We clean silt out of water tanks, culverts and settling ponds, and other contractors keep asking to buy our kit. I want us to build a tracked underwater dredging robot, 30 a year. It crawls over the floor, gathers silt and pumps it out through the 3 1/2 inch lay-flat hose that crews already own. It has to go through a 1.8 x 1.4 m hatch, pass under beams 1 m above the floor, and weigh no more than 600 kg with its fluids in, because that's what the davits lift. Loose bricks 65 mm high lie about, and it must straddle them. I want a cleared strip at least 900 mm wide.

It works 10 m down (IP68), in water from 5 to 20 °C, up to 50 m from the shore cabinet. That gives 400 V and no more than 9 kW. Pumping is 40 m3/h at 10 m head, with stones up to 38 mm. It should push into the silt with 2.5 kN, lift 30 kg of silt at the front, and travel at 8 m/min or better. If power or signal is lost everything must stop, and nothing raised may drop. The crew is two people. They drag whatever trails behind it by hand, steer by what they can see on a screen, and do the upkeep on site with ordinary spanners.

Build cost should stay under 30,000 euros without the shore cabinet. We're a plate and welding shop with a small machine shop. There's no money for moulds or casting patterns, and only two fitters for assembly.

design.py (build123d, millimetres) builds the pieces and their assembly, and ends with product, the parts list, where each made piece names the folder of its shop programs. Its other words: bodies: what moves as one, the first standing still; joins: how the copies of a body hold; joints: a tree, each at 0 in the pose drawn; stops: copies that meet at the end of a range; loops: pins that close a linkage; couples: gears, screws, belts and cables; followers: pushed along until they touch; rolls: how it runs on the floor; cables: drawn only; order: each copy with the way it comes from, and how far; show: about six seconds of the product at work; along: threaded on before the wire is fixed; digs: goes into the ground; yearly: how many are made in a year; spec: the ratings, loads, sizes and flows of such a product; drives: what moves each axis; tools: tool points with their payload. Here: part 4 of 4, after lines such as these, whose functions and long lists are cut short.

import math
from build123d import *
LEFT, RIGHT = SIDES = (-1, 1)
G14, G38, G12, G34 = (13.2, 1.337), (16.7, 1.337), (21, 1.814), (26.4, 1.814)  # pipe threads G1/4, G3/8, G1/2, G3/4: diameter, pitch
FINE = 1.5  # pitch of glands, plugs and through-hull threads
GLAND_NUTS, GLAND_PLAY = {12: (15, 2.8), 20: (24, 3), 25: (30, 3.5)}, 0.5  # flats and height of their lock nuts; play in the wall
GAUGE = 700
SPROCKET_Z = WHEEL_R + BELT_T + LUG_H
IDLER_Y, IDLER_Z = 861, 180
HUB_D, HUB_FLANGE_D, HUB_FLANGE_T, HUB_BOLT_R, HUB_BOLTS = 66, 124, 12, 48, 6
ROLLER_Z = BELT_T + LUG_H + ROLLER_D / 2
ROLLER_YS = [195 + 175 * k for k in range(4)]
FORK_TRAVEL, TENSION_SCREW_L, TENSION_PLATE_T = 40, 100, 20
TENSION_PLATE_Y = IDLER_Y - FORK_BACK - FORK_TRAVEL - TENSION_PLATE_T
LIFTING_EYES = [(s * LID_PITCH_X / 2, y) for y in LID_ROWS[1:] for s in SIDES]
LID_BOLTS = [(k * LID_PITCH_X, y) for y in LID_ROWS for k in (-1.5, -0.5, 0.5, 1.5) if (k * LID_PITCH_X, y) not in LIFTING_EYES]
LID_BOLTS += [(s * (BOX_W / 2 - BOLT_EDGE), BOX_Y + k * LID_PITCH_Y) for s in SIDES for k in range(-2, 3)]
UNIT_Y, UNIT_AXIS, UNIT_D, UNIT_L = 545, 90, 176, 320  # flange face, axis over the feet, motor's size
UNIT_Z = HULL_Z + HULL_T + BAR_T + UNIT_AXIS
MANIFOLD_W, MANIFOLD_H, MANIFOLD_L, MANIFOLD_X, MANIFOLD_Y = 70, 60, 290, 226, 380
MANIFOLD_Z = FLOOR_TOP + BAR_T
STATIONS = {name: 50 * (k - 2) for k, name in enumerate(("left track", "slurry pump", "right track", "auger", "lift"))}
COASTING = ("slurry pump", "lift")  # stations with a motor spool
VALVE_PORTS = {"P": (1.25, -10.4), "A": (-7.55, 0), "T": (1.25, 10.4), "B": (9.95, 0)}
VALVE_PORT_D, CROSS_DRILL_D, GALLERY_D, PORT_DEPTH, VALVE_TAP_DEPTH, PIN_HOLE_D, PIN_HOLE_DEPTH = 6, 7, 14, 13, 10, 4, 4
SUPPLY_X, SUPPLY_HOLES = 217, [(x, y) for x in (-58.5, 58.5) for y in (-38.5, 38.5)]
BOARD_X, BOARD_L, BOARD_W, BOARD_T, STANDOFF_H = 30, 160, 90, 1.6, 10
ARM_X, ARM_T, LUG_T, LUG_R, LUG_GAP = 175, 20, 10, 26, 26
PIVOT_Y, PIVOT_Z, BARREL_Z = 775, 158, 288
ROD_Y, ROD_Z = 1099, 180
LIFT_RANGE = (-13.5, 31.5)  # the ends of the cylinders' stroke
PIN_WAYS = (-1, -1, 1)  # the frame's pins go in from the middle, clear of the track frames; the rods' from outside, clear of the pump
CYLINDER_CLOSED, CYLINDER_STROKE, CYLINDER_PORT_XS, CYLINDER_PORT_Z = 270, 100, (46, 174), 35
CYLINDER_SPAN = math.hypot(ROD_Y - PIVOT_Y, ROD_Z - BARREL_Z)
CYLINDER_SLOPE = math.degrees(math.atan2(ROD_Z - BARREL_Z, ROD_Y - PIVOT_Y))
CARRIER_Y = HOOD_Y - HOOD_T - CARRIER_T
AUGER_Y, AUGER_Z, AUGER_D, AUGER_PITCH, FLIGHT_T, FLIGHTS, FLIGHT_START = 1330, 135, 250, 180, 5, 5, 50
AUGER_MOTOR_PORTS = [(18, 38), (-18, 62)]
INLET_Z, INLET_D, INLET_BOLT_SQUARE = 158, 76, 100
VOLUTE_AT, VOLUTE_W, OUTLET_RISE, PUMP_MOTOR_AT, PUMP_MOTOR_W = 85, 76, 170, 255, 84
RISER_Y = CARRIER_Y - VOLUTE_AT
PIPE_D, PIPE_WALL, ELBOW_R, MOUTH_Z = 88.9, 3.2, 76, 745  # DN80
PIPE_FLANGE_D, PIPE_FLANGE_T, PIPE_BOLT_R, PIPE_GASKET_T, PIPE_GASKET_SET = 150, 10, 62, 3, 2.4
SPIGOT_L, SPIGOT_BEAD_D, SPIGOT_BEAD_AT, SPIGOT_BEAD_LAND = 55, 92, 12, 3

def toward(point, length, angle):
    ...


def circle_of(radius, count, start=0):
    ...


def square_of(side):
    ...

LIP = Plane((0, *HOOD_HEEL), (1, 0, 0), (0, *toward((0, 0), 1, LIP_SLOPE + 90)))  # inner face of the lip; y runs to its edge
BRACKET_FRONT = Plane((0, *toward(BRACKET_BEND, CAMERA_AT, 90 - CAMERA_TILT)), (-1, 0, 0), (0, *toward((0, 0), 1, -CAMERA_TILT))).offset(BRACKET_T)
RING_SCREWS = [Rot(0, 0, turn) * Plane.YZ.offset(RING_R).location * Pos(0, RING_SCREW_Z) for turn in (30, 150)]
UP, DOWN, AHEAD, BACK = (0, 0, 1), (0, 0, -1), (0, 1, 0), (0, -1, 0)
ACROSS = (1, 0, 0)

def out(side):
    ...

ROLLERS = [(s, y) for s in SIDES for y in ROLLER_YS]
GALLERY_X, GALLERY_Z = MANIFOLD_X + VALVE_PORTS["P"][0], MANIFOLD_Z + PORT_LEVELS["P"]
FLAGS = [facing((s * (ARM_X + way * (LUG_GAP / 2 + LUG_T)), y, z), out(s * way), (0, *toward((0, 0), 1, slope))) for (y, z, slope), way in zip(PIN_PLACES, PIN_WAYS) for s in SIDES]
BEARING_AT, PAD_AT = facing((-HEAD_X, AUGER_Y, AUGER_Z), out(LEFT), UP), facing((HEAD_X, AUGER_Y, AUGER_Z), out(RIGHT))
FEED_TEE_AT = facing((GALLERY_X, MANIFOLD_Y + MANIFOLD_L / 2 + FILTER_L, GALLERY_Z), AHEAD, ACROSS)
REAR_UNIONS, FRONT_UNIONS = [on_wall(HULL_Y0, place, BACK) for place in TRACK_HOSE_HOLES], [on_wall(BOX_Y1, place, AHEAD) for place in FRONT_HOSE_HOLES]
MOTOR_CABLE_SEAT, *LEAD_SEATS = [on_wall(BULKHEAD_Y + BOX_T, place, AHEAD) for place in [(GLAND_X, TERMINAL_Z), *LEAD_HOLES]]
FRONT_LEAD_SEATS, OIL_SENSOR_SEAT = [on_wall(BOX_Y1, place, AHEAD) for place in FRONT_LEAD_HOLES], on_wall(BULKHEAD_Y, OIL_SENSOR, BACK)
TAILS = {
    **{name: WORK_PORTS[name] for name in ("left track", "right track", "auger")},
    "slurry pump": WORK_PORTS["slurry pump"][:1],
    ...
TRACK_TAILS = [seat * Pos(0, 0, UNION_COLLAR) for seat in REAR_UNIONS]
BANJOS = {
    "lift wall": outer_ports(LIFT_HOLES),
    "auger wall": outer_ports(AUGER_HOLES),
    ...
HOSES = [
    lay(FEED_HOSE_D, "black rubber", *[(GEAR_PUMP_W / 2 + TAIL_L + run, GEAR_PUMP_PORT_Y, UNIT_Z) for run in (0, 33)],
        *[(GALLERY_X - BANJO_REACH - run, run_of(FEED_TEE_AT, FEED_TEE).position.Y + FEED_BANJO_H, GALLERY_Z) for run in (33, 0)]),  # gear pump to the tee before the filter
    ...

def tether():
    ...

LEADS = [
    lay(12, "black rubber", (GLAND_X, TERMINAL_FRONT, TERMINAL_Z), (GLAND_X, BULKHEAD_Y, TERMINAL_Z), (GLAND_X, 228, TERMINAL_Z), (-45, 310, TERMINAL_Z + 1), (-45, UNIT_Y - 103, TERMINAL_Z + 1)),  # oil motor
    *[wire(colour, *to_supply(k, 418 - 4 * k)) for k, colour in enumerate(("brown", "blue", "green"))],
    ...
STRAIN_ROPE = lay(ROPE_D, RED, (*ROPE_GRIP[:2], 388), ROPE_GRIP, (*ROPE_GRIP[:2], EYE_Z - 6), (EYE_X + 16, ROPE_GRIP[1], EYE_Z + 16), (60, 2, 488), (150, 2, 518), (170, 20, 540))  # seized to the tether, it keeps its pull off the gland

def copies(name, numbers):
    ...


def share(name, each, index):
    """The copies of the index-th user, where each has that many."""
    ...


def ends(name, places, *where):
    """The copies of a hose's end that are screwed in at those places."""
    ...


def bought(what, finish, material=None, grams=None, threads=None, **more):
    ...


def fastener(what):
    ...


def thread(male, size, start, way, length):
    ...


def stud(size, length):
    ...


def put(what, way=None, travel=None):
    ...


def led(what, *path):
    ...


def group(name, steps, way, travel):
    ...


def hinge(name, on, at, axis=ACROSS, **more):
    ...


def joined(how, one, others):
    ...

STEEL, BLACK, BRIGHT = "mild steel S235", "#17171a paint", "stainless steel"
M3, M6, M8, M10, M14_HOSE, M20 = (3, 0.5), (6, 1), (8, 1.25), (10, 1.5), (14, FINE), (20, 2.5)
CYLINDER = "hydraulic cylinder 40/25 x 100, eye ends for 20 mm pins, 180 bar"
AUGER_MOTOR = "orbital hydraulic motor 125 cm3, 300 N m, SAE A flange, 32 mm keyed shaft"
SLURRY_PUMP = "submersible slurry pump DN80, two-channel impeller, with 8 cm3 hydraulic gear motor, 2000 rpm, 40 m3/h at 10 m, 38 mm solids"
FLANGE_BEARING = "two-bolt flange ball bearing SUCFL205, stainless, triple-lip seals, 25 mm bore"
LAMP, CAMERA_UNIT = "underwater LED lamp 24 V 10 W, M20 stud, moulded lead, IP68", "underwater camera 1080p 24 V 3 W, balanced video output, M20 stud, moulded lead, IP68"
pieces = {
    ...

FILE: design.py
    "Tank relief valve": bought("check valve M20 x 1.5, opens at 0.35 bar, with mud cap and sealing ring", BRIGHT, "stainless steel", 120, stud((20, FINE), 14)),
    "Tether gland": bought("cable gland M25 x 1.5, cable 10 to 17 mm, with O-ring, IP68 10 bar", BRIGHT, "stainless steel", 73, stud((25, FINE), 8)),
    "Motor cable penetrator": bought("potted cable gland M20 x 1.5, its cores bared and cast in epoxy, with O-ring, 10 bar", BRIGHT, "stainless steel", 48, stud((20, FINE), 10)),
    "Lead penetrator": bought("potted cable gland M12 x 1.5, its cores bared and cast in epoxy, with O-ring, 10 bar", BRIGHT, "stainless steel", 14, stud((12, FINE), 10)),
    **{name: bought(f"hex lock nut M{d}x1.5, {GLAND_NUTS[d][0]} across flats, {GLAND_NUTS[d][1]} high", "nickel-plated", "brass", grams, [thread(False, (d, FINE), (0, 0, 0), UP, GLAND_NUTS[d][1])])
       for name, d, grams in (("Lead gland nut", 12, 2), ("Gland nut", 20, 5), ("Tether gland nut", 25, 9))},
    "Tether eye": bought("eye bolt DIN580 M8, 140 kg, stainless A2", BRIGHT, "stainless steel", 50, stud(M8, 13)),
    "Lifting eye": bought("eye bolt DIN580 M12, 340 kg, stainless A2", BRIGHT, "stainless steel", 163, stud((12, 1.75), 20.5)),
    "Vent cap": bought("vacuum test port M20 x 1.5 with O-ring and screw cap", BRIGHT, "stainless steel", 90, stud((20, FINE), 14)),
    "Service socket": bought("underwater bulkhead socket M20 x 1.5, 4 poles, with O-ring and screw cap", BRIGHT, "stainless steel", 90, stud((20, FINE), 14)),
    "Depth sensor": bought("depth sensor 0 to 3 bar, 4-20 mA, M12 x 1.5 with O-ring", BRIGHT, "stainless steel", 160, stud((12, FINE), 14)),
    "Temperature probe": bought("water temperature sensor, 4-20 mA, M12 x 1.5 with O-ring", BRIGHT, "stainless steel", 140, stud((12, FINE), 14)),
    "Oil temperature sensor": bought("oil temperature sensor 0 to 120 C, 4-20 mA, M12 x 1.5 with O-ring", BRIGHT, "stainless steel", 45, stud((12, FINE), 12)),
    "Power supply": bought("enclosed power supply 24 V 150 W, 6.5 A, 159 x 97 x 30", "aluminium", "aluminium", 480, [thread(False, M3, (x, y, 0), UP, 4) for x, y in SUPPLY_HOLES]),
    "Terminal block": bought("DIN-rail terminal block, 14 poles, 2.5 mm2, 800 V 24 A, with 2 A fuse", "grey plastic", "PA6", 160),
    "Leak probe": bought("water leak sensor, two electrodes, 5 V", "white plastic", "ABS", 6),
    "Earth tag": bought("bare cable lug M8 for 2.5 mm2", "tin", "copper", 2),
    "Toothed washer": bought("toothed lock washer DIN 6797 A, M8", BRIGHT, "stainless steel", 0.6),
    "Standoff": bought("hexagon standoff M3 x 10, male-female, brass", "brass", "brass", 2, [*stud(M3, 6), thread(False, M3, (0, 0, STANDOFF_H), DOWN, 6)]),
    "Lamp": bought(LAMP, "black anodised", "aluminium", 240, stud((20, FINE), 14)),
    "Lamp window": bought(LAMP, "clear", "glass", 15),
    "Camera": bought(CAMERA_UNIT, "black anodised", "aluminium", 330, stud((20, FINE), 14)),
    "Camera window": bought(CAMERA_UNIT, "clear", "glass", 15),
    "Cylinder barrel": bought(CYLINDER, BLACK, "steel", 2034, [thread(False, G14, (x, 0, CYLINDER_PORT_Z), DOWN, 12) for x in CYLINDER_PORT_XS]),
    "Cylinder rod": bought(CYLINDER, "chrome", "steel, hard chromed", 1279),
    "Rope grip": bought("rope grip for 7 mm rope, A4", BRIGHT, "stainless steel", 30),
    "Flange bearing": bought(FLANGE_BEARING, BLACK, "stainless steel", 535),
    "Flange bearing ring": bought(FLANGE_BEARING, "bright steel", "stainless steel", 130, [thread(False, M6, place.position, -Plane(place).z_dir, 4.3) for place in RING_SCREWS]),
    "Auger motor": bought(AUGER_MOTOR, BLACK, "cast iron", 5300, [thread(False, G14, (x, 50, z), BACK, PORT_DEPTH) for x, z in AUGER_MOTOR_PORTS]),
    "Auger motor shaft": bought(AUGER_MOTOR, "bright steel", "steel", 1400),
    "Slurry pump": bought(SLURRY_PUMP, BLACK, "high-chromium iron", 22000, [
        *[thread(False, M8, (x, y, 0), UP, 16) for x, y in square_of(INLET_BOLT_SQUARE)],
        *[thread(False, M10, (x, OUTLET_RISE, VOLUTE_AT + z), BACK, 14) for x, z in circle_of(PIPE_BOLT_R, 4, 45)],
        *[thread(False, G14, (s * PUMP_MOTOR_W / 2, 0, PUMP_MOTOR_AT), out(-s), PORT_DEPTH) for s in SIDES]]),
    "Impeller": bought(SLURRY_PUMP, "bright steel", "high-chromium iron", 3800),
    "Pipe elbow": bought("butt-weld pipe elbow 90 deg DN80, 88.9 x 3.2, short radius", BLACK, STEEL, 810),
    "Lid bolt": bought("hex flange bolt M8 x 16, DIN 6921, serrated, A4", "dark steel", "stainless steel", 15, stud(M8, 16)),
    **{name: fastener(what) for name, what in {
        "Motor bolt": "ISO4017 M12x60", "Motor washer": "ISO7089 M12", "Foot washer": "ISO7089 M10", "Hub bolt": "ISO4017 M10x30", "Axle bolt": "ISO4017 M10x25",
        "Tension screw": "ISO4017 M20x100", "Tension lock nut": "ISO4032 M20", "Cover screw": "ISO4017 M6x10", "Power unit screw": "ISO4762 M8x25", "Foot bolt": "ISO4017 M10x25",
        "Manifold screw": "ISO4762 M8x70", "Valve screw": "ISO4762 M5x50", "Compensator screw": "ISO4762 M8x16", "Plate bolt": "ISO4017 M8x12", "Small screw": "ISO4762 M3x5", "Supply screw": "ISO4762 M3x6",
        "Earth screw": "ISO4017 M8x12", "Earth nut": "ISO4032 M8", "Blade bolt": "ISO4017 M8x12", "Flange bearing bolt": "ISO4017 M14x40", "Flange bearing nut": "ISO7040 M14",
        "Auger motor bolt": "ISO4017 M12x30", "Clamp bolt": "ISO4017 M8x40", "Pump bolt": "ISO4017 M8x40", "Riser bolt": "ISO4017 M10x25",
        "Flag bolt": "ISO4017 M8x16", "Coupling screw": "ISO4026 M6x12", "Ring screw": "ISO4026 M6x5"}.items()},
}
pieces["Tension plate"]["threads"] = [thread(False, M20, (0, IDLER_Z, 0), UP, TENSION_PLATE_T)]

SEAL_FRAMES = ["Seal frame-1", "Dry bay frame-1", "Oil room frame-1"]
bodies, joints, couples, followers, stops, loops, drives = {"frame": ["Hull-1"]}, [], [], [], [], [], []
# MIG seams, TIG on the pins. Those of hull, box, bosses and caps run all round and are leak-tested; the seals' inner frames are stitched from below;
# the lower guide bars are welded from below, the upper ones by plugs
joins = [
    *joined("weld", "Hull-1", ["Hull rear wall-1", "Hull front wall-1", "Rear cross member-1", "Front cross member-1", "Box floor-1", "Plug boss-3", *copies("Motor bar", 2)]),
    *[join for lug in copies("Pivot lug", 4) for join in joined("weld", lug, ["Hull front wall-1", "Front cross member-1", "Box floor-1", "Box front wall-1"])],
    *joined("weld", "Box floor-1", ["Hull rear wall-1", "Hull front wall-1", "Box rear wall-1", "Box front wall-1", "Bulkhead-1", *copies("Box side", 2), *copies("Mounting bar", 6), "Blind boss-2"]),
    ["Box rear wall-1", "Blind boss-1", "weld"],
    *[join for side in copies("Box side", 2) for join in joined("weld", side, ["Box rear wall-1", "Box front wall-1", "Bulkhead-1", "Rim-1"])],
    *joined("weld", "Rim-1", ["Box rear wall-1", "Box front wall-1", "Bulkhead-1", *SEAL_FRAMES, *copies("Eye cap", len(LIFTING_EYES))]),
    *joined("weld", "Lid-1", [*copies("Rail", 2), *copies("Plug boss", 2)]),
    *joined("weld", "Hood-1", ["Carrier plate-1", "Bearing end plate-1", "Motor end plate-1"]),
    *joined("weld", "Motor end plate-1", ["Motor pad-1", "Motor guard-1"]),
    *joined("weld", "Carrier plate-1", [*copies("Arm", 2), *copies("Rod lug", 4), "Blind boss-3"]),
    *joined("weld", "Auger tube-1", [*copies("Auger hub", 2), *copies("Right-hand flight", FLIGHTS), *copies("Left-hand flight", FLIGHTS), *copies("Paddle", 2)]),
    *[[f"{hand}-hand flight-{k}", f"{hand}-hand flight-{k + 1}", "weld"] for hand in ("Right", "Left") for k in range(1, FLIGHTS)],  # butt seams make the half turns one screw
    *joined("weld", "Riser-1", ["Riser flange-1", "Pipe elbow-1", "Camera bracket-1"]),
    ["Pipe elbow-1", "Hose spigot-1", "weld"],
    *[[f"Bush-{k + 1}", f"Arm-{k // 2 + 1}", "press"] for k in range(4)],
    *[[f"Pin flag-{k}", f"Pin-{k}", "weld"] for k in range(1, len(FLAGS) + 1)],
]
TRACK_FRAMES = ["Left track frame-1", "Right track frame-1"]


def wheel(number, name, carrier, hub, shaft, at):
    """A wheel on two bearings, located both ways by circlips and filled with grease through its axle after each day's work: its body, joint and joins. Gives the steps that build it."""
    inner, outer, clips, seals = (share(piece, 2, number) for piece in ("Bearing inner ring", "Bearing outer ring", "Circlip", "Lip seal"))
    bodies[name] = [hub, *outer, *seals]
    bodies[carrier] += [shaft, *inner, *clips, f"Axle bolt-{number + 1}", f"Grease bolt-{number + 1}"]
    joints.append(hinge(name, carrier, at))
    joins.extend([*joined("press", hub, outer + seals), *joined("press", shaft, inner), *[[clip, shaft, "snap"] for clip in clips]])
    return [put(shaft), put([inner[0], outer[0]], out(LEFT), 30), put(hub, out(RIGHT), 110), put([inner[1], outer[1]], out(RIGHT), 30),
            *[put(pair[k], out(side), 15) for pair in (clips, seals) for k, side in enumerate(SIDES)]]


def axle_bolts(number, side):
    return [put(f"Axle bolt-{number + 1}", out(-side), 30), put(f"Grease bolt-{number + 1}", out(side), 30)]


frame_welding, running_gear, lift = [], [], []
for i, (s, hand) in enumerate(zip(SIDES, ("left", "right"))):
    n, x, outward, inward = i + 1, s * GAUGE / 2, out(s), out(-s)
    channel, rubber, bars = TRACK_FRAMES[i], f"Rubber track-{n}", share("Guide bar", 4, i)
    cheek, webs, (inner_bars, outer_bars) = f"Inner cheek-{n}", [f"Frame end-{n}", f"Tension plate-{n}"], [bars[::2], bars[1::2]][::s]
    joins += [*joined("weld", channel, [cheek, *webs, *outer_bars]), *joined("weld", cheek, [*webs, *inner_bars, f"Motor plate-{n}", "Front cross member-1"]), ["Rear cross member-1", f"Motor plate-{n}", "weld"]]
    frame_welding += group(f"{hand} frame", [
        put(channel), put(outer_bars, inward, 110), put(webs, inward, 110), *group(f"{hand} cheek", [put(cheek), put(inner_bars, outward, 10), put(f"Motor plate-{n}", inward, 10)], inward, 30)], outward, 20)

    bodies[f"{hand} sprocket"] = [*(f"{piece}-{n}" for piece in ("Travel motor shaft", "Key", "Sprocket hub", "Sprocket", "Hub washer", "Slotted nut", "Split pin")), *share("Hub bolt", HUB_BOLTS, i)]
    yoke, legs = f"Fork yoke-{n}", share("Fork leg", 2, i)
    bodies[f"{hand} fork"] = [yoke, *legs]
    joins += joined("weld", yoke, legs)
    bodies[f"{hand} tensioner"] = [f"Tension screw-{n}", f"Tension lock nut-{n}"]
    joints += [
        hinge(f"{hand} sprocket", "frame", (x, 0, SPROCKET_Z)),
        {"name": f"{hand} tensioner", "type": "screw", "on": "frame", "moves": f"{hand} tensioner", "at": [x, TENSION_PLATE_Y, IDLER_Z], "axis": list(AHEAD), "pitch": M20[1], "range": [-360 * (FORK_TRAVEL + TENSION_PLATE_T + 1) / M20[1], 0], "comes_out": True},
        {"name": f"{hand} fork", "type": "slide", "on": "frame", "moves": f"{hand} fork", "at": [x, IDLER_Y, IDLER_Z], "axis": list(AHEAD), "range": [-FORK_TRAVEL, 0]}]
    followers.append({"joint": f"{hand} fork", "between": [yoke, f"Tension screw-{n}"], "toward": -1})  # pressed back by the track's tension
    stops.append({"joint": f"{hand} tensioner", "at": 0, "between": [f"Tension lock nut-{n}", f"Tension plate-{n}"]})
    drives.append({"joint": f"{hand} sprocket", "by": [f"Travel motor-{n}", f"Travel motor shaft-{n}"], "rated": 425, "peak": 510, "speed": 75, "brake": False})

    running_gear += [{"group": f"{hand} tensioner", "steps": [put(f"Tension screw-{n}"), put(f"Tension lock nut-{n}", AHEAD, 80)]}, led([f"@{hand} tensioner"], (0, -66, 0), (0, 0, -150))]
    steps = wheel(len(ROLLERS) + i, f"{hand} idler", f"{hand} fork", f"Idler hub-{n}", f"Idler axle-{n}", (x, IDLER_Y, IDLER_Z))
    bodies[f"{hand} idler"] += [f"Idler-{n}", *share("Hub bolt", HUB_BOLTS, 2 + i)]
    couples.append({"follows": f"{hand} idler", "drive": f"{hand} sprocket", "between": [f"Idler-{n}", f"Sprocket-{n}"], "belt": rubber})
    running_gear += group(f"{hand} idler", [*steps, put(f"Idler-{n}", outward, 60), put(share("Hub bolt", HUB_BOLTS, 2 + i), outward, 35),
                                            *group(f"{hand} fork", [put(yoke), put(legs, AHEAD, 10)], BACK, 140), *axle_bolts(len(ROLLERS) + i, s)], AHEAD, 200)
    for k, y in enumerate(ROLLER_YS):
        number, name = i * len(ROLLER_YS) + k, f"{hand} roller {k + 1}"
        running_gear += [*group(name, wheel(number, name, "frame", f"Roller-{number + 1}", f"Roller axle-{number + 1}", (x, y, ROLLER_Z)), DOWN, 70), *axle_bolts(number, s)]
        couples.append({"follows": name, "drive": f"{hand} sprocket", "between": [f"Roller-{number + 1}", f"Sprocket-{n}"], "belt": rubber})
    running_gear += [
        put(f"Tensioner cover-{n}", outward, 10), put(share("Cover screw", 2, i), outward, 12),
        put([f"Travel motor-{n}", f"Travel motor shaft-{n}"], inward, 145), led(share("Motor washer", 4, i), (-100 * s, 0, 0), (0, -200, 0)), led(share("Motor bolt", 4, i), (-150 * s, 0, 0), (0, -200, 0)),
        put(f"Key-{n}", (0, s, 0), 10),
        *group(f"{hand} sprocket", [put(f"Sprocket hub-{n}"), put(f"Sprocket-{n}", outward, 50), put(share("Hub bolt", HUB_BOLTS, i), outward, 35)], outward, 90),
        put(f"Hub washer-{n}", outward, 35), put(f"Slotted nut-{n}", outward, 30), put(f"Split pin-{n}", (0, -s, 0), 40),
        {"put": [rubber], "in_place": "wound"},  # levered on from the side with the idler drawn back
        put(share("Port adapter", 2, i), UP, 15), put(share("Swivel elbow", 2, i), UP, 12), put(share("Hose end", 2, i), inward, 12)]

    valve, hollow_bolts, tails = f"Load-holding valve-{n}", share("Hollow bolt", 2, i), ends("Hose tail", TAILS, f"{hand} cylinder")
    bodies[f"{hand} barrel"] = [f"Cylinder barrel-{n}", valve, *hollow_bolts, *tails]
    bodies[f"{hand} rod"] = [f"Cylinder rod-{n}"]
    stroke = [0, *toward((0, 0), 1, CYLINDER_SLOPE)]
    joints += [
        hinge(f"{hand} barrel", "frame", (s * ARM_X, PIVOT_Y, BARREL_Z), range=[-12, 31]),
        {"name": f"{hand} rod", "type": "slide", "on": f"{hand} barrel", "moves": f"{hand} rod", "at": [s * ARM_X, ROD_Y, ROD_Z], "axis": stroke, "range": [CYLINDER_CLOSED - CYLINDER_SPAN, CYLINDER_CLOSED + CYLINDER_STROKE - CYLINDER_SPAN]}]
    loops.append({"between": [f"{hand} rod", "head"], "at": [s * ARM_X, ROD_Y, ROD_Z], "axis": list(ACROSS)})
    swung = {"at": [s * ARM_X, PIVOT_Y, BARREL_Z], "axis": list(ACROSS), "angle": 30}
    over = (0, -stroke[2], stroke[1])
    lift += [{**led([f"Cylinder barrel-{n}", f"Cylinder rod-{n}"], (0, 45, 0), (0, 0, 250)), "turn": swung}]
    for k, way in zip(range(n, len(FLAGS) + 1, 2), PIN_WAYS):
        past_box = [(0, 70, 0), (0, 0, 250)] if way < 0 else []
        lift += [{"group": f"pin {k}", "steps": [put(f"Pin-{k}"), put(f"Pin flag-{k}", out(s * way), 15)]},
                 led([f"@pin {k}"], (52 * s * way, 0, 0), *past_box), led([f"Flag bolt-{k}"], (20 * s * way, 0, 0), *past_box)]
    lift += [put(valve, over, 10), put(hollow_bolts, over, 45), put(tails, over, 15)]

OPTICS, BRACKET_NUTS = [*copies("Lamp", 2), *copies("Lamp window", 2), "Camera-1", "Camera window-1"], copies("Gland nut", (4, 5, 6))
bodies.update({
    "head": ["Hood-1", "Carrier plate-1", "Bearing end plate-1", "Motor end plate-1", *copies("Arm", 2), *copies("Rod lug", 4), *copies("Bush", 4), "Blade-1", *copies("Blade bolt", 6), *copies("Pin", (5, 6)), *copies("Pin flag", (5, 6)), *copies("Flag bolt", (5, 6)),
             "Flange bearing-1", *copies("Flange bearing bolt", 2), *copies("Flange bearing nut", 2), "Motor pad-1", "Motor guard-1", "Auger motor-1", *copies("Auger motor bolt", 2),
             "Blind boss-3", "Hose clamp-1", "Clamp bolt-1", *ends("Banjo", BANJOS, "slurry pump", "auger"),
             "Slurry pump-1", "Stone guard-1", *copies("Pump bolt", 4), "Riser gasket-1", "Riser flange-1", "Riser-1", "Pipe elbow-1", "Hose spigot-1", *copies("Riser bolt", 4),
             "Camera bracket-1", *OPTICS, *BRACKET_NUTS],
    "auger": ["Auger tube-1", *copies("Auger hub", 2), *copies("Right-hand flight", FLIGHTS), *copies("Left-hand flight", FLIGHTS), *copies("Paddle", 2), "Stub axle-1", *copies("Auger key", 2), "Flange bearing ring-1", *copies("Ring screw", 2), "Auger motor shaft-1"],
    "impeller": ["Impeller-1"],
    "oil pump": ["Oil motor rotor-1", "Coupling-1", "Coupling screw-1", "Gear pump shaft-1"],
})
joints += [
    hinge("head", "frame", (0, PIVOT_Y, PIVOT_Z), range=list(LIFT_RANGE)),
    hinge("auger", "head", (0, AUGER_Y, AUGER_Z)),
    hinge("impeller", "head", (0, RISER_Y, INLET_Z), AHEAD),
    hinge("oil pump", "frame", (0, UNIT_Y, UNIT_Z), AHEAD)]
# At 100 bar (peak 120) and 85 per cent: tracks 315 cm3, auger 125 cm3, impeller 8 cm3; the head by two cylinders pulling 7.7 kN each on 0.113 m at the least
drives += [
    # Both cylinders are teed to one valve. Their load-holding valves are the brake: poppets that stay shut until the pump's pressure opens them, also with a hose off
    {"joint": "head", "by": ["Cylinder barrel-1", "Cylinder rod-1"], "rated": 1470, "peak": 1760, "speed": 10, "brake": True},
    {"joint": "auger", "by": ["Auger motor-1", "Auger motor shaft-1"], "rated": 169, "peak": 203, "speed": 1200, "brake": False},
    {"joint": "impeller", "by": ["Slurry pump-1", "Impeller-1"], "rated": 10.8, "peak": 13, "speed": 12000, "brake": False},
    {"joint": "oil pump", "by": ["Oil motor-1", "Oil motor rotor-1"], "rated": 25, "peak": 55, "speed": 17100, "brake": False}]

LIP_UP, CAMERA_WAY = tuple(LIP.z_dir), tuple(BRACKET_FRONT.z_dir)
REAR_HOSES = len(REAR_UNIONS)
FRONT_HOSES = range(REAR_HOSES + 1, REAR_HOSES + len(FRONT_UNIONS) + 1)
*FRONT_LEADS, OIL_SENSOR_NUT = range(len(LEAD_SEATS) + 1, len(LEAD_SEATS) + len(FRONT_LEAD_SEATS) + 2)
# Every bolt in a tapped hole, but for those of the lid and the earth, goes in with medium-strength thread locker
order = [
    # The chassis, welded in a jig
    put("Hull-1"), put("Plug boss-3", DOWN, 10), put(copies("Motor bar", 2), UP, 150), put(["Hull rear wall-1", "Hull front wall-1"], UP, 150), put(["Rear cross member-1", "Front cross member-1"], DOWN, 20),
    *[put(lug, AHEAD, 20) for lug in copies("Pivot lug", 4)],
    put("Box floor-1", UP, 20), put([*copies("Mounting bar", 6), "Blind boss-2"], UP, 20), put("Bulkhead-1", UP, 20), put("Box side-1", out(LEFT), 110), put("Box side-2", out(RIGHT), 110),
    *group("rear wall", [put("Box rear wall-1"), put("Blind boss-1", AHEAD, 10)], BACK, 30), put("Box front wall-1", AHEAD, 20),
    *group("rim", [put("Rim-1"), put(copies("Eye cap", len(LIFTING_EYES)), DOWN, 10), put(SEAL_FRAMES, UP, 10)], UP, 40),
    # Here the pivot lugs are reamed and tapped, while the spindle reaches them from the side. The track frames follow, on the ends of the cross members
    *frame_welding,
    # Running gear
    *running_gear,
    # Oil room
    put("Oil plug-1", DOWN, 20), put(copies("Bulkhead union", REAR_HOSES), BACK, 28), put(copies("Bulkhead union", FRONT_HOSES), AHEAD, 28),
    led(copies("Union nut", REAR_HOSES), (0, 40, 0), (0, 0, 250)), led(copies("Union nut", FRONT_HOSES), (0, -45, 0), (0, 0, 150)),
    led(ends("Hose tail", TAILS, "rear wall"), (0, 30, 0), (0, 0, 250)), put(copies("Track hose tail", len(TRACK_TAILS)), BACK, 15), put("Inlet screen-1", AHEAD, 15),
    led(["Motor cable penetrator-1", *copies("Lead penetrator", len(LEAD_SEATS))], (0, 45, 0), (0, 0, 150)), led(["Gland nut-3", *copies("Lead gland nut", len(LEAD_SEATS))], (0, -20, 0), (0, 0, 150)),
    put(copies("Lead penetrator", FRONT_LEADS), AHEAD, 15), led(copies("Lead gland nut", FRONT_LEADS), (0, -45, 0), (0, 0, 150)),
    {"group": "compensator", "steps": [put("Compensator-1"), put(ends("Banjo", BANJOS, "compensator"), BACK, 15)]}, led(["@compensator"], (0, 0, 1), (10, 12, 0), (0, 0, 150)), put(copies("Compensator screw", 4), UP, 20),
    *group("power unit", [
        put(["Oil motor-1", "Oil motor rotor-1"]), put("Coupling-1", AHEAD, 45), put("Coupling screw-1", UP, 16), put("Bell housing-1", AHEAD, 80), put(copies("Power unit screw", 4), AHEAD, 25),
        put(["Gear pump-1", "Gear pump shaft-1"], AHEAD, 40), put(copies("Power unit screw", (5, 6)), AHEAD, 25), put("Suction strainer-1", out(LEFT), 18), put("Feed tail-1", out(RIGHT), 15)], UP, 300),
    put(copies("Foot washer", 4), UP, 10), put(copies("Foot bolt", 4), UP, 28),
    {"group": "manifold", "steps": [
        put("Manifold-1"), put("Gallery plug-1", BACK, 15), put("Port plug-1", out(LEFT), 15), put("Pressure filter-1", AHEAD, 15), put("Feed tee-1", AHEAD, 15), put("Relief valve-1", out(RIGHT), 15), put("Feed banjo-1", AHEAD, 15),
        put(copies("Lift tee", 2), out(LEFT), 15), put(ends("Hose tail", TAILS, *STATIONS, "left lift"), out(LEFT), 15), put(ends("Hose tail", TAILS, "right lift"), AHEAD, 15),
        put([*copies("Solenoid valve", len(STATIONS) - len(COASTING)), *copies("Coasting valve", len(COASTING))], UP, 10), put(copies("Valve screw", 4 * len(STATIONS)), UP, 55)]},
    led(["@manifold"], (-15, 10, 0), (0, 0, 150)), put(copies("Manifold screw", 4), UP, 75), led(ends("Hose tail", TAILS, "front wall"), (0, -30, 0), (0, 0, 150)),
    # Dry bay
    put(["Tether gland-1", "Tether eye-1", "Vent cap-1", "Service socket-1"], BACK, 20), led(["Tether gland nut-1", *copies("Gland nut", 2)], (0, 50, 0), (0, 0, 100)), put("Rope grip-1", BACK, 20),
    put("Earth tag-2", UP, 10), put("Toothed washer-2", UP, 10), put("Earth screw-2", UP, 14),
    {"group": "electronics", "steps": [
        put("Electronics plate-1"), put(["Power supply-1", "Terminal block-1", "Earth tag-1", *copies("Standoff", 4)], UP, 10),
        put("Leak probe-1", DOWN, 10), put([*copies("Supply screw", 4), "Small screw-7"], DOWN, 8),
        put(["Valve driver board-1", "Toothed washer-1"], UP, 10), put([*copies("Small screw", 6), "Earth screw-1"], UP, 14), put("Earth nut-1", DOWN, 10)]},
    led(["@electronics"], (0, 0, 1), (0, 6, 0), (0, 0, 140)), put(copies("Plate bolt", 4), UP, 15), led(["Oil temperature sensor-1"], (0, -52, 0), (0, 0, 100)), led([f"Lead gland nut-{OIL_SENSOR_NUT}"], (0, 35, 0), (0, 0, 100)),
    put(["Dry bay gasket-1", "Oil room gasket-1"], UP, 10),
    *group("lid", [put("Lid-1"), put([*copies("Rail", 2), *copies("Plug boss", 2)], UP, 10), put(["Depth sensor-1", "Temperature probe-1", "Fill valve-1", "Tank relief valve-1"], UP, 20)], UP, 30),
    put([*copies("Lid bolt", len(LID_BOLTS)), *copies("Lifting eye", len(LIFTING_EYES))], UP, 25),
    # Head
    *group("head", [
        put("Hood-1"), put("Carrier plate-1", BACK, 10), put(copies("Arm", 2), BACK, 10), *[put(lug, BACK, 10) for lug in copies("Rod lug", 4)], put("Blind boss-3", BACK, 10),
        *group("motor end", [put("Motor end plate-1"), put("Motor pad-1", out(RIGHT), 10), put("Motor guard-1", out(RIGHT), 20)], out(RIGHT), 10),  # the pad is machined before the guard goes on
        put("Bearing end plate-1", out(LEFT), 10),
        put(copies("Bush", (1, 3)), out(LEFT), 12), put(copies("Bush", (2, 4)), out(RIGHT), 12), put("Blade-1", [-v for v in LIP_UP], 10), put(copies("Blade bolt", 6), LIP_UP, 15),
        put(["Slurry pump-1", "Impeller-1"], BACK, 10), put("Stone guard-1", AHEAD, 10), put(copies("Pump bolt", 4), AHEAD, 40), *[put(banjo, out(s), 15) for banjo, s in zip(ends("Banjo", BANJOS, "slurry pump"), SIDES)],
        put(copies("Flange bearing bolt", 2), out(RIGHT), 43),
        *group("auger", [
            put("Auger tube-1"), put(copies("Paddle", (1,)), DOWN, 10), put(copies("Paddle", (2,)), UP, 10),
            *[put(piece, out(LEFT), 480) for piece in copies("Right-hand flight", FLIGHTS)], *[put(piece, out(RIGHT), 480) for piece in copies("Left-hand flight", FLIGHTS)],
            put("Auger hub-1", out(LEFT), 45), put("Auger hub-2", out(RIGHT), 45)], (0, 0.94, 0.34), 280),
        *group("stub", [put("Stub axle-1"), put("Auger key-1", BACK, 10)], out(LEFT), 70), put(["Flange bearing-1", "Flange bearing ring-1"], out(LEFT), 45),
        *[put(screw, Plane(BEARING_AT * place).z_dir, 8) for screw, place in zip(copies("Ring screw", 2), RING_SCREWS)],
        put(copies("Flange bearing nut", 2), out(LEFT), 25),  # tightened after the motor, where its shaft puts the bearing: the holes allow 1.7 each way
        *group("auger motor", [put(["Auger motor-1", "Auger motor shaft-1"]), put("Auger key-2", AHEAD, 10), put(ends("Banjo", BANJOS, "auger"), UP, 15)], out(RIGHT), 220),
        *[led([bolt], (32, 0, 0), (0, 6 * s, 0), (140, 0, 0)) for bolt, s in zip(copies("Auger motor bolt", 2), SIDES)],
        put("Hose clamp-1", BACK, 10), put("Clamp bolt-1", BACK, 45)], AHEAD, 320),
    *lift,
    put([*ends("Banjo", BANJOS, "lift wall", "auger wall"), *ends("Hose tail", TAILS, "pump wall")], AHEAD, 15),
    put("Riser gasket-1", UP, 10),
    *group("riser", [put("Riser-1"), put("Riser flange-1", DOWN, 10), put("Pipe elbow-1", UP, 10), put("Hose spigot-1", BACK, 10), put("Camera bracket-1", AHEAD, 50)], UP, 20),
    led(copies("Riser bolt", (1, 4)), (0, 0, 28), (100, 0, 0)), led(copies("Riser bolt", (2, 3)), (0, 0, 28), (-100, 0, 0)),
    put(OPTICS, CAMERA_WAY, 20), put(BRACKET_NUTS, [-v for v in CAMERA_WAY], 12),
]

product = {
    "name": "Tracked underwater dredging robot",
    "yearly": 30,
    "pieces": pieces,
    "bodies": bodies,
    "joins": joins,

    "joints": joints,
    "stops": stops,
    "loops": loops,
    "couples": couples,
    "followers": followers,
    "drives": drives,
    "tools": [{"on": "Hood-1", "at": [0, AUGER_Y, AUGER_Z], "payload_kg": 30}],
    "rolls": {"along": list(AHEAD), "wheels": [["left sprocket", "Sprocket-1"], ["right sprocket", "Sprocket-2"]]},
    "digs": ["Blade-1", "Hood-1", "Bearing end plate-1", "Motor end plate-1", *copies("Right-hand flight", FLIGHTS), *copies("Left-hand flight", FLIGHTS), *copies("Paddle", 2)],
    # The shore cabinet holds an isolator that takes a padlock, fuses, contactor, 30 mA earth-leakage trip (type B) and a 7.5 kW frequency converter with sine filter. Its stop button opens the contactor:
    #   the oil pump stops, the 24 V rail falls, all valves spring to their centres, and the load-holding valves keep the head where it is.
    # The tether is water-blocked. Its 14 conductors end on the terminal block: U, V, W (400 V, 15 A) and PE, 2.5 mm2; a pair from the motor's thermal cut-out to the contactor's coil;
    #   L and N, 230 V 0.8 A, by the 2 A fuse terminal to the power supply; a screened pair for RS-485, and one for the video.
    #   PE goes from the terminal block to the hull's own boss, the electronics plate, the motor and the supply, where 0 V is bonded to it; the screens end on 0 V.
    #   Oil motor: terminal block, 12 mm cable (U, V, W, PE and the cut-out's pair), penetrator. All that crosses the bulkhead or the front wall is potted, so no oil creeps along a core.
    # 24 V, 6.5 A, from the power supply to the board, which has a fuse, a 5 V regulator for its controller and the RS-485 link.
    #   Each coil, 0.67 A, has a transistor and a freewheel diode, and the tracks' coils are current-controlled by a shunt. A three-core lead for each valve branches to its two plugs:
    #   left track, slurry pump, right track, auger, lift; a two-core lead goes to the unloading coil. Lamps, 0.4 A each, and camera, 0.13 A: a lead each.
    #   Inputs: leak probe, service socket, depth, water temperature, and oil temperature, which warns at 60 C and unloads the pump at 70 C. The drives have no encoders. After 0.5 s without a command the board drops every coil.
    # Oil, up to 30 l/min: strainer, gear pump, DN10 hose, tee with the relief valve (125 bar, 24.3 N m of the motor's 25), filter, manifold; from there a hose to each wall union,
    #   and another from the union to each motor and cylinder (DN6 to the tracks, DN8 to the head).
    #   The slurry pump's gear motor turns one way and has no drain: its oil comes back straight into the oil room, which keeps its shaft seal free of pressure, and its valve's port B is plugged.
    #   The converter turns the pump only as fast as the open valves ask, plus 1 l/min: travel at full speed takes 9 l/min and leaves 2 kW in the oil.
    #   Dredging takes 29 l/min (slurry pump 17.5, auger 8.3 at 60 rpm, tracks 2.9 at 3 m/min) and leaves 4.2 kW, or 36 K on 1.45 m2 of wall under water.
    #   The controller holds the feed while the head moves (3.2 l/min) and slows the auger to steer; the auger's 200 rpm need the slurry pump off.
    #   The oil room is filled with 75 l until they run from the tank relief valve's boss; then 1.4 l more are pumped through the fill valve into the compensator.
    #   That leaves it 3.1 l for a rise of 59 K and 1.4 l for a fall of 27 K. Its spring keeps the oil 0.1 to 0.2 bar over the water. Draw off 10 l before the lid is opened.
    "cables": [tether(), STRAIN_ROPE, *HOSES, *LEADS],
    "order": order,
    "show": [
        {"move": {"head": 25, "oil pump": 720}, "seconds": 1.3},
        {"move": {"roll": 400, "oil pump": 1440}, "seconds": 1.5},
        {"move": {"head": 0, "auger": -360, "oil pump": 2160}, "seconds": 1.3},
        {"move": {"roll": 700, "auger": -900, "impeller": 3600, "oil pump": 3600}, "seconds": 2.4, "steady": True}],
    "spec": {
        "grams": 400000, "volts": 400, "watts": 9000, "ip": 68,
        "flows": [{"of": "water", "bar": 1.2, "in": [0, CARRIER_Y - 8, INLET_Z], "out": [0, RISER_Y - ELBOW_R - SPIGOT_L + 5, MOUTH_Z], "bore": 38},
                  {"of": "oil", "bar": 125, "in": [GALLERY_X, FEED_TEE_AT.position.Y - 20, GALLERY_Z], "out": [GALLERY_X, MANIFOLD_Y + STATIONS["left track"] + VALVE_PORTS["P"][1], MANIFOLD_Z + MANIFOLD_H - 4], "bore": VALVE_PORT_D}],
        "loads": [
            {"on": "Blade-1", "newtons": 2500, "way": list(BACK)},  # all that the tracks can push
            {"on": "Lifting eye-1", "newtons": 2500, "way": list(UP)},  # half of the robot with its oil
            {"on": "Idler axle-1", "newtons": 9000, "way": list(BACK)},  # both runs of a track that stalls in reverse
            {"joint": "auger", "newton_metres": 235},
            {"in": "Manifold-1", "bar": 160}]},
}
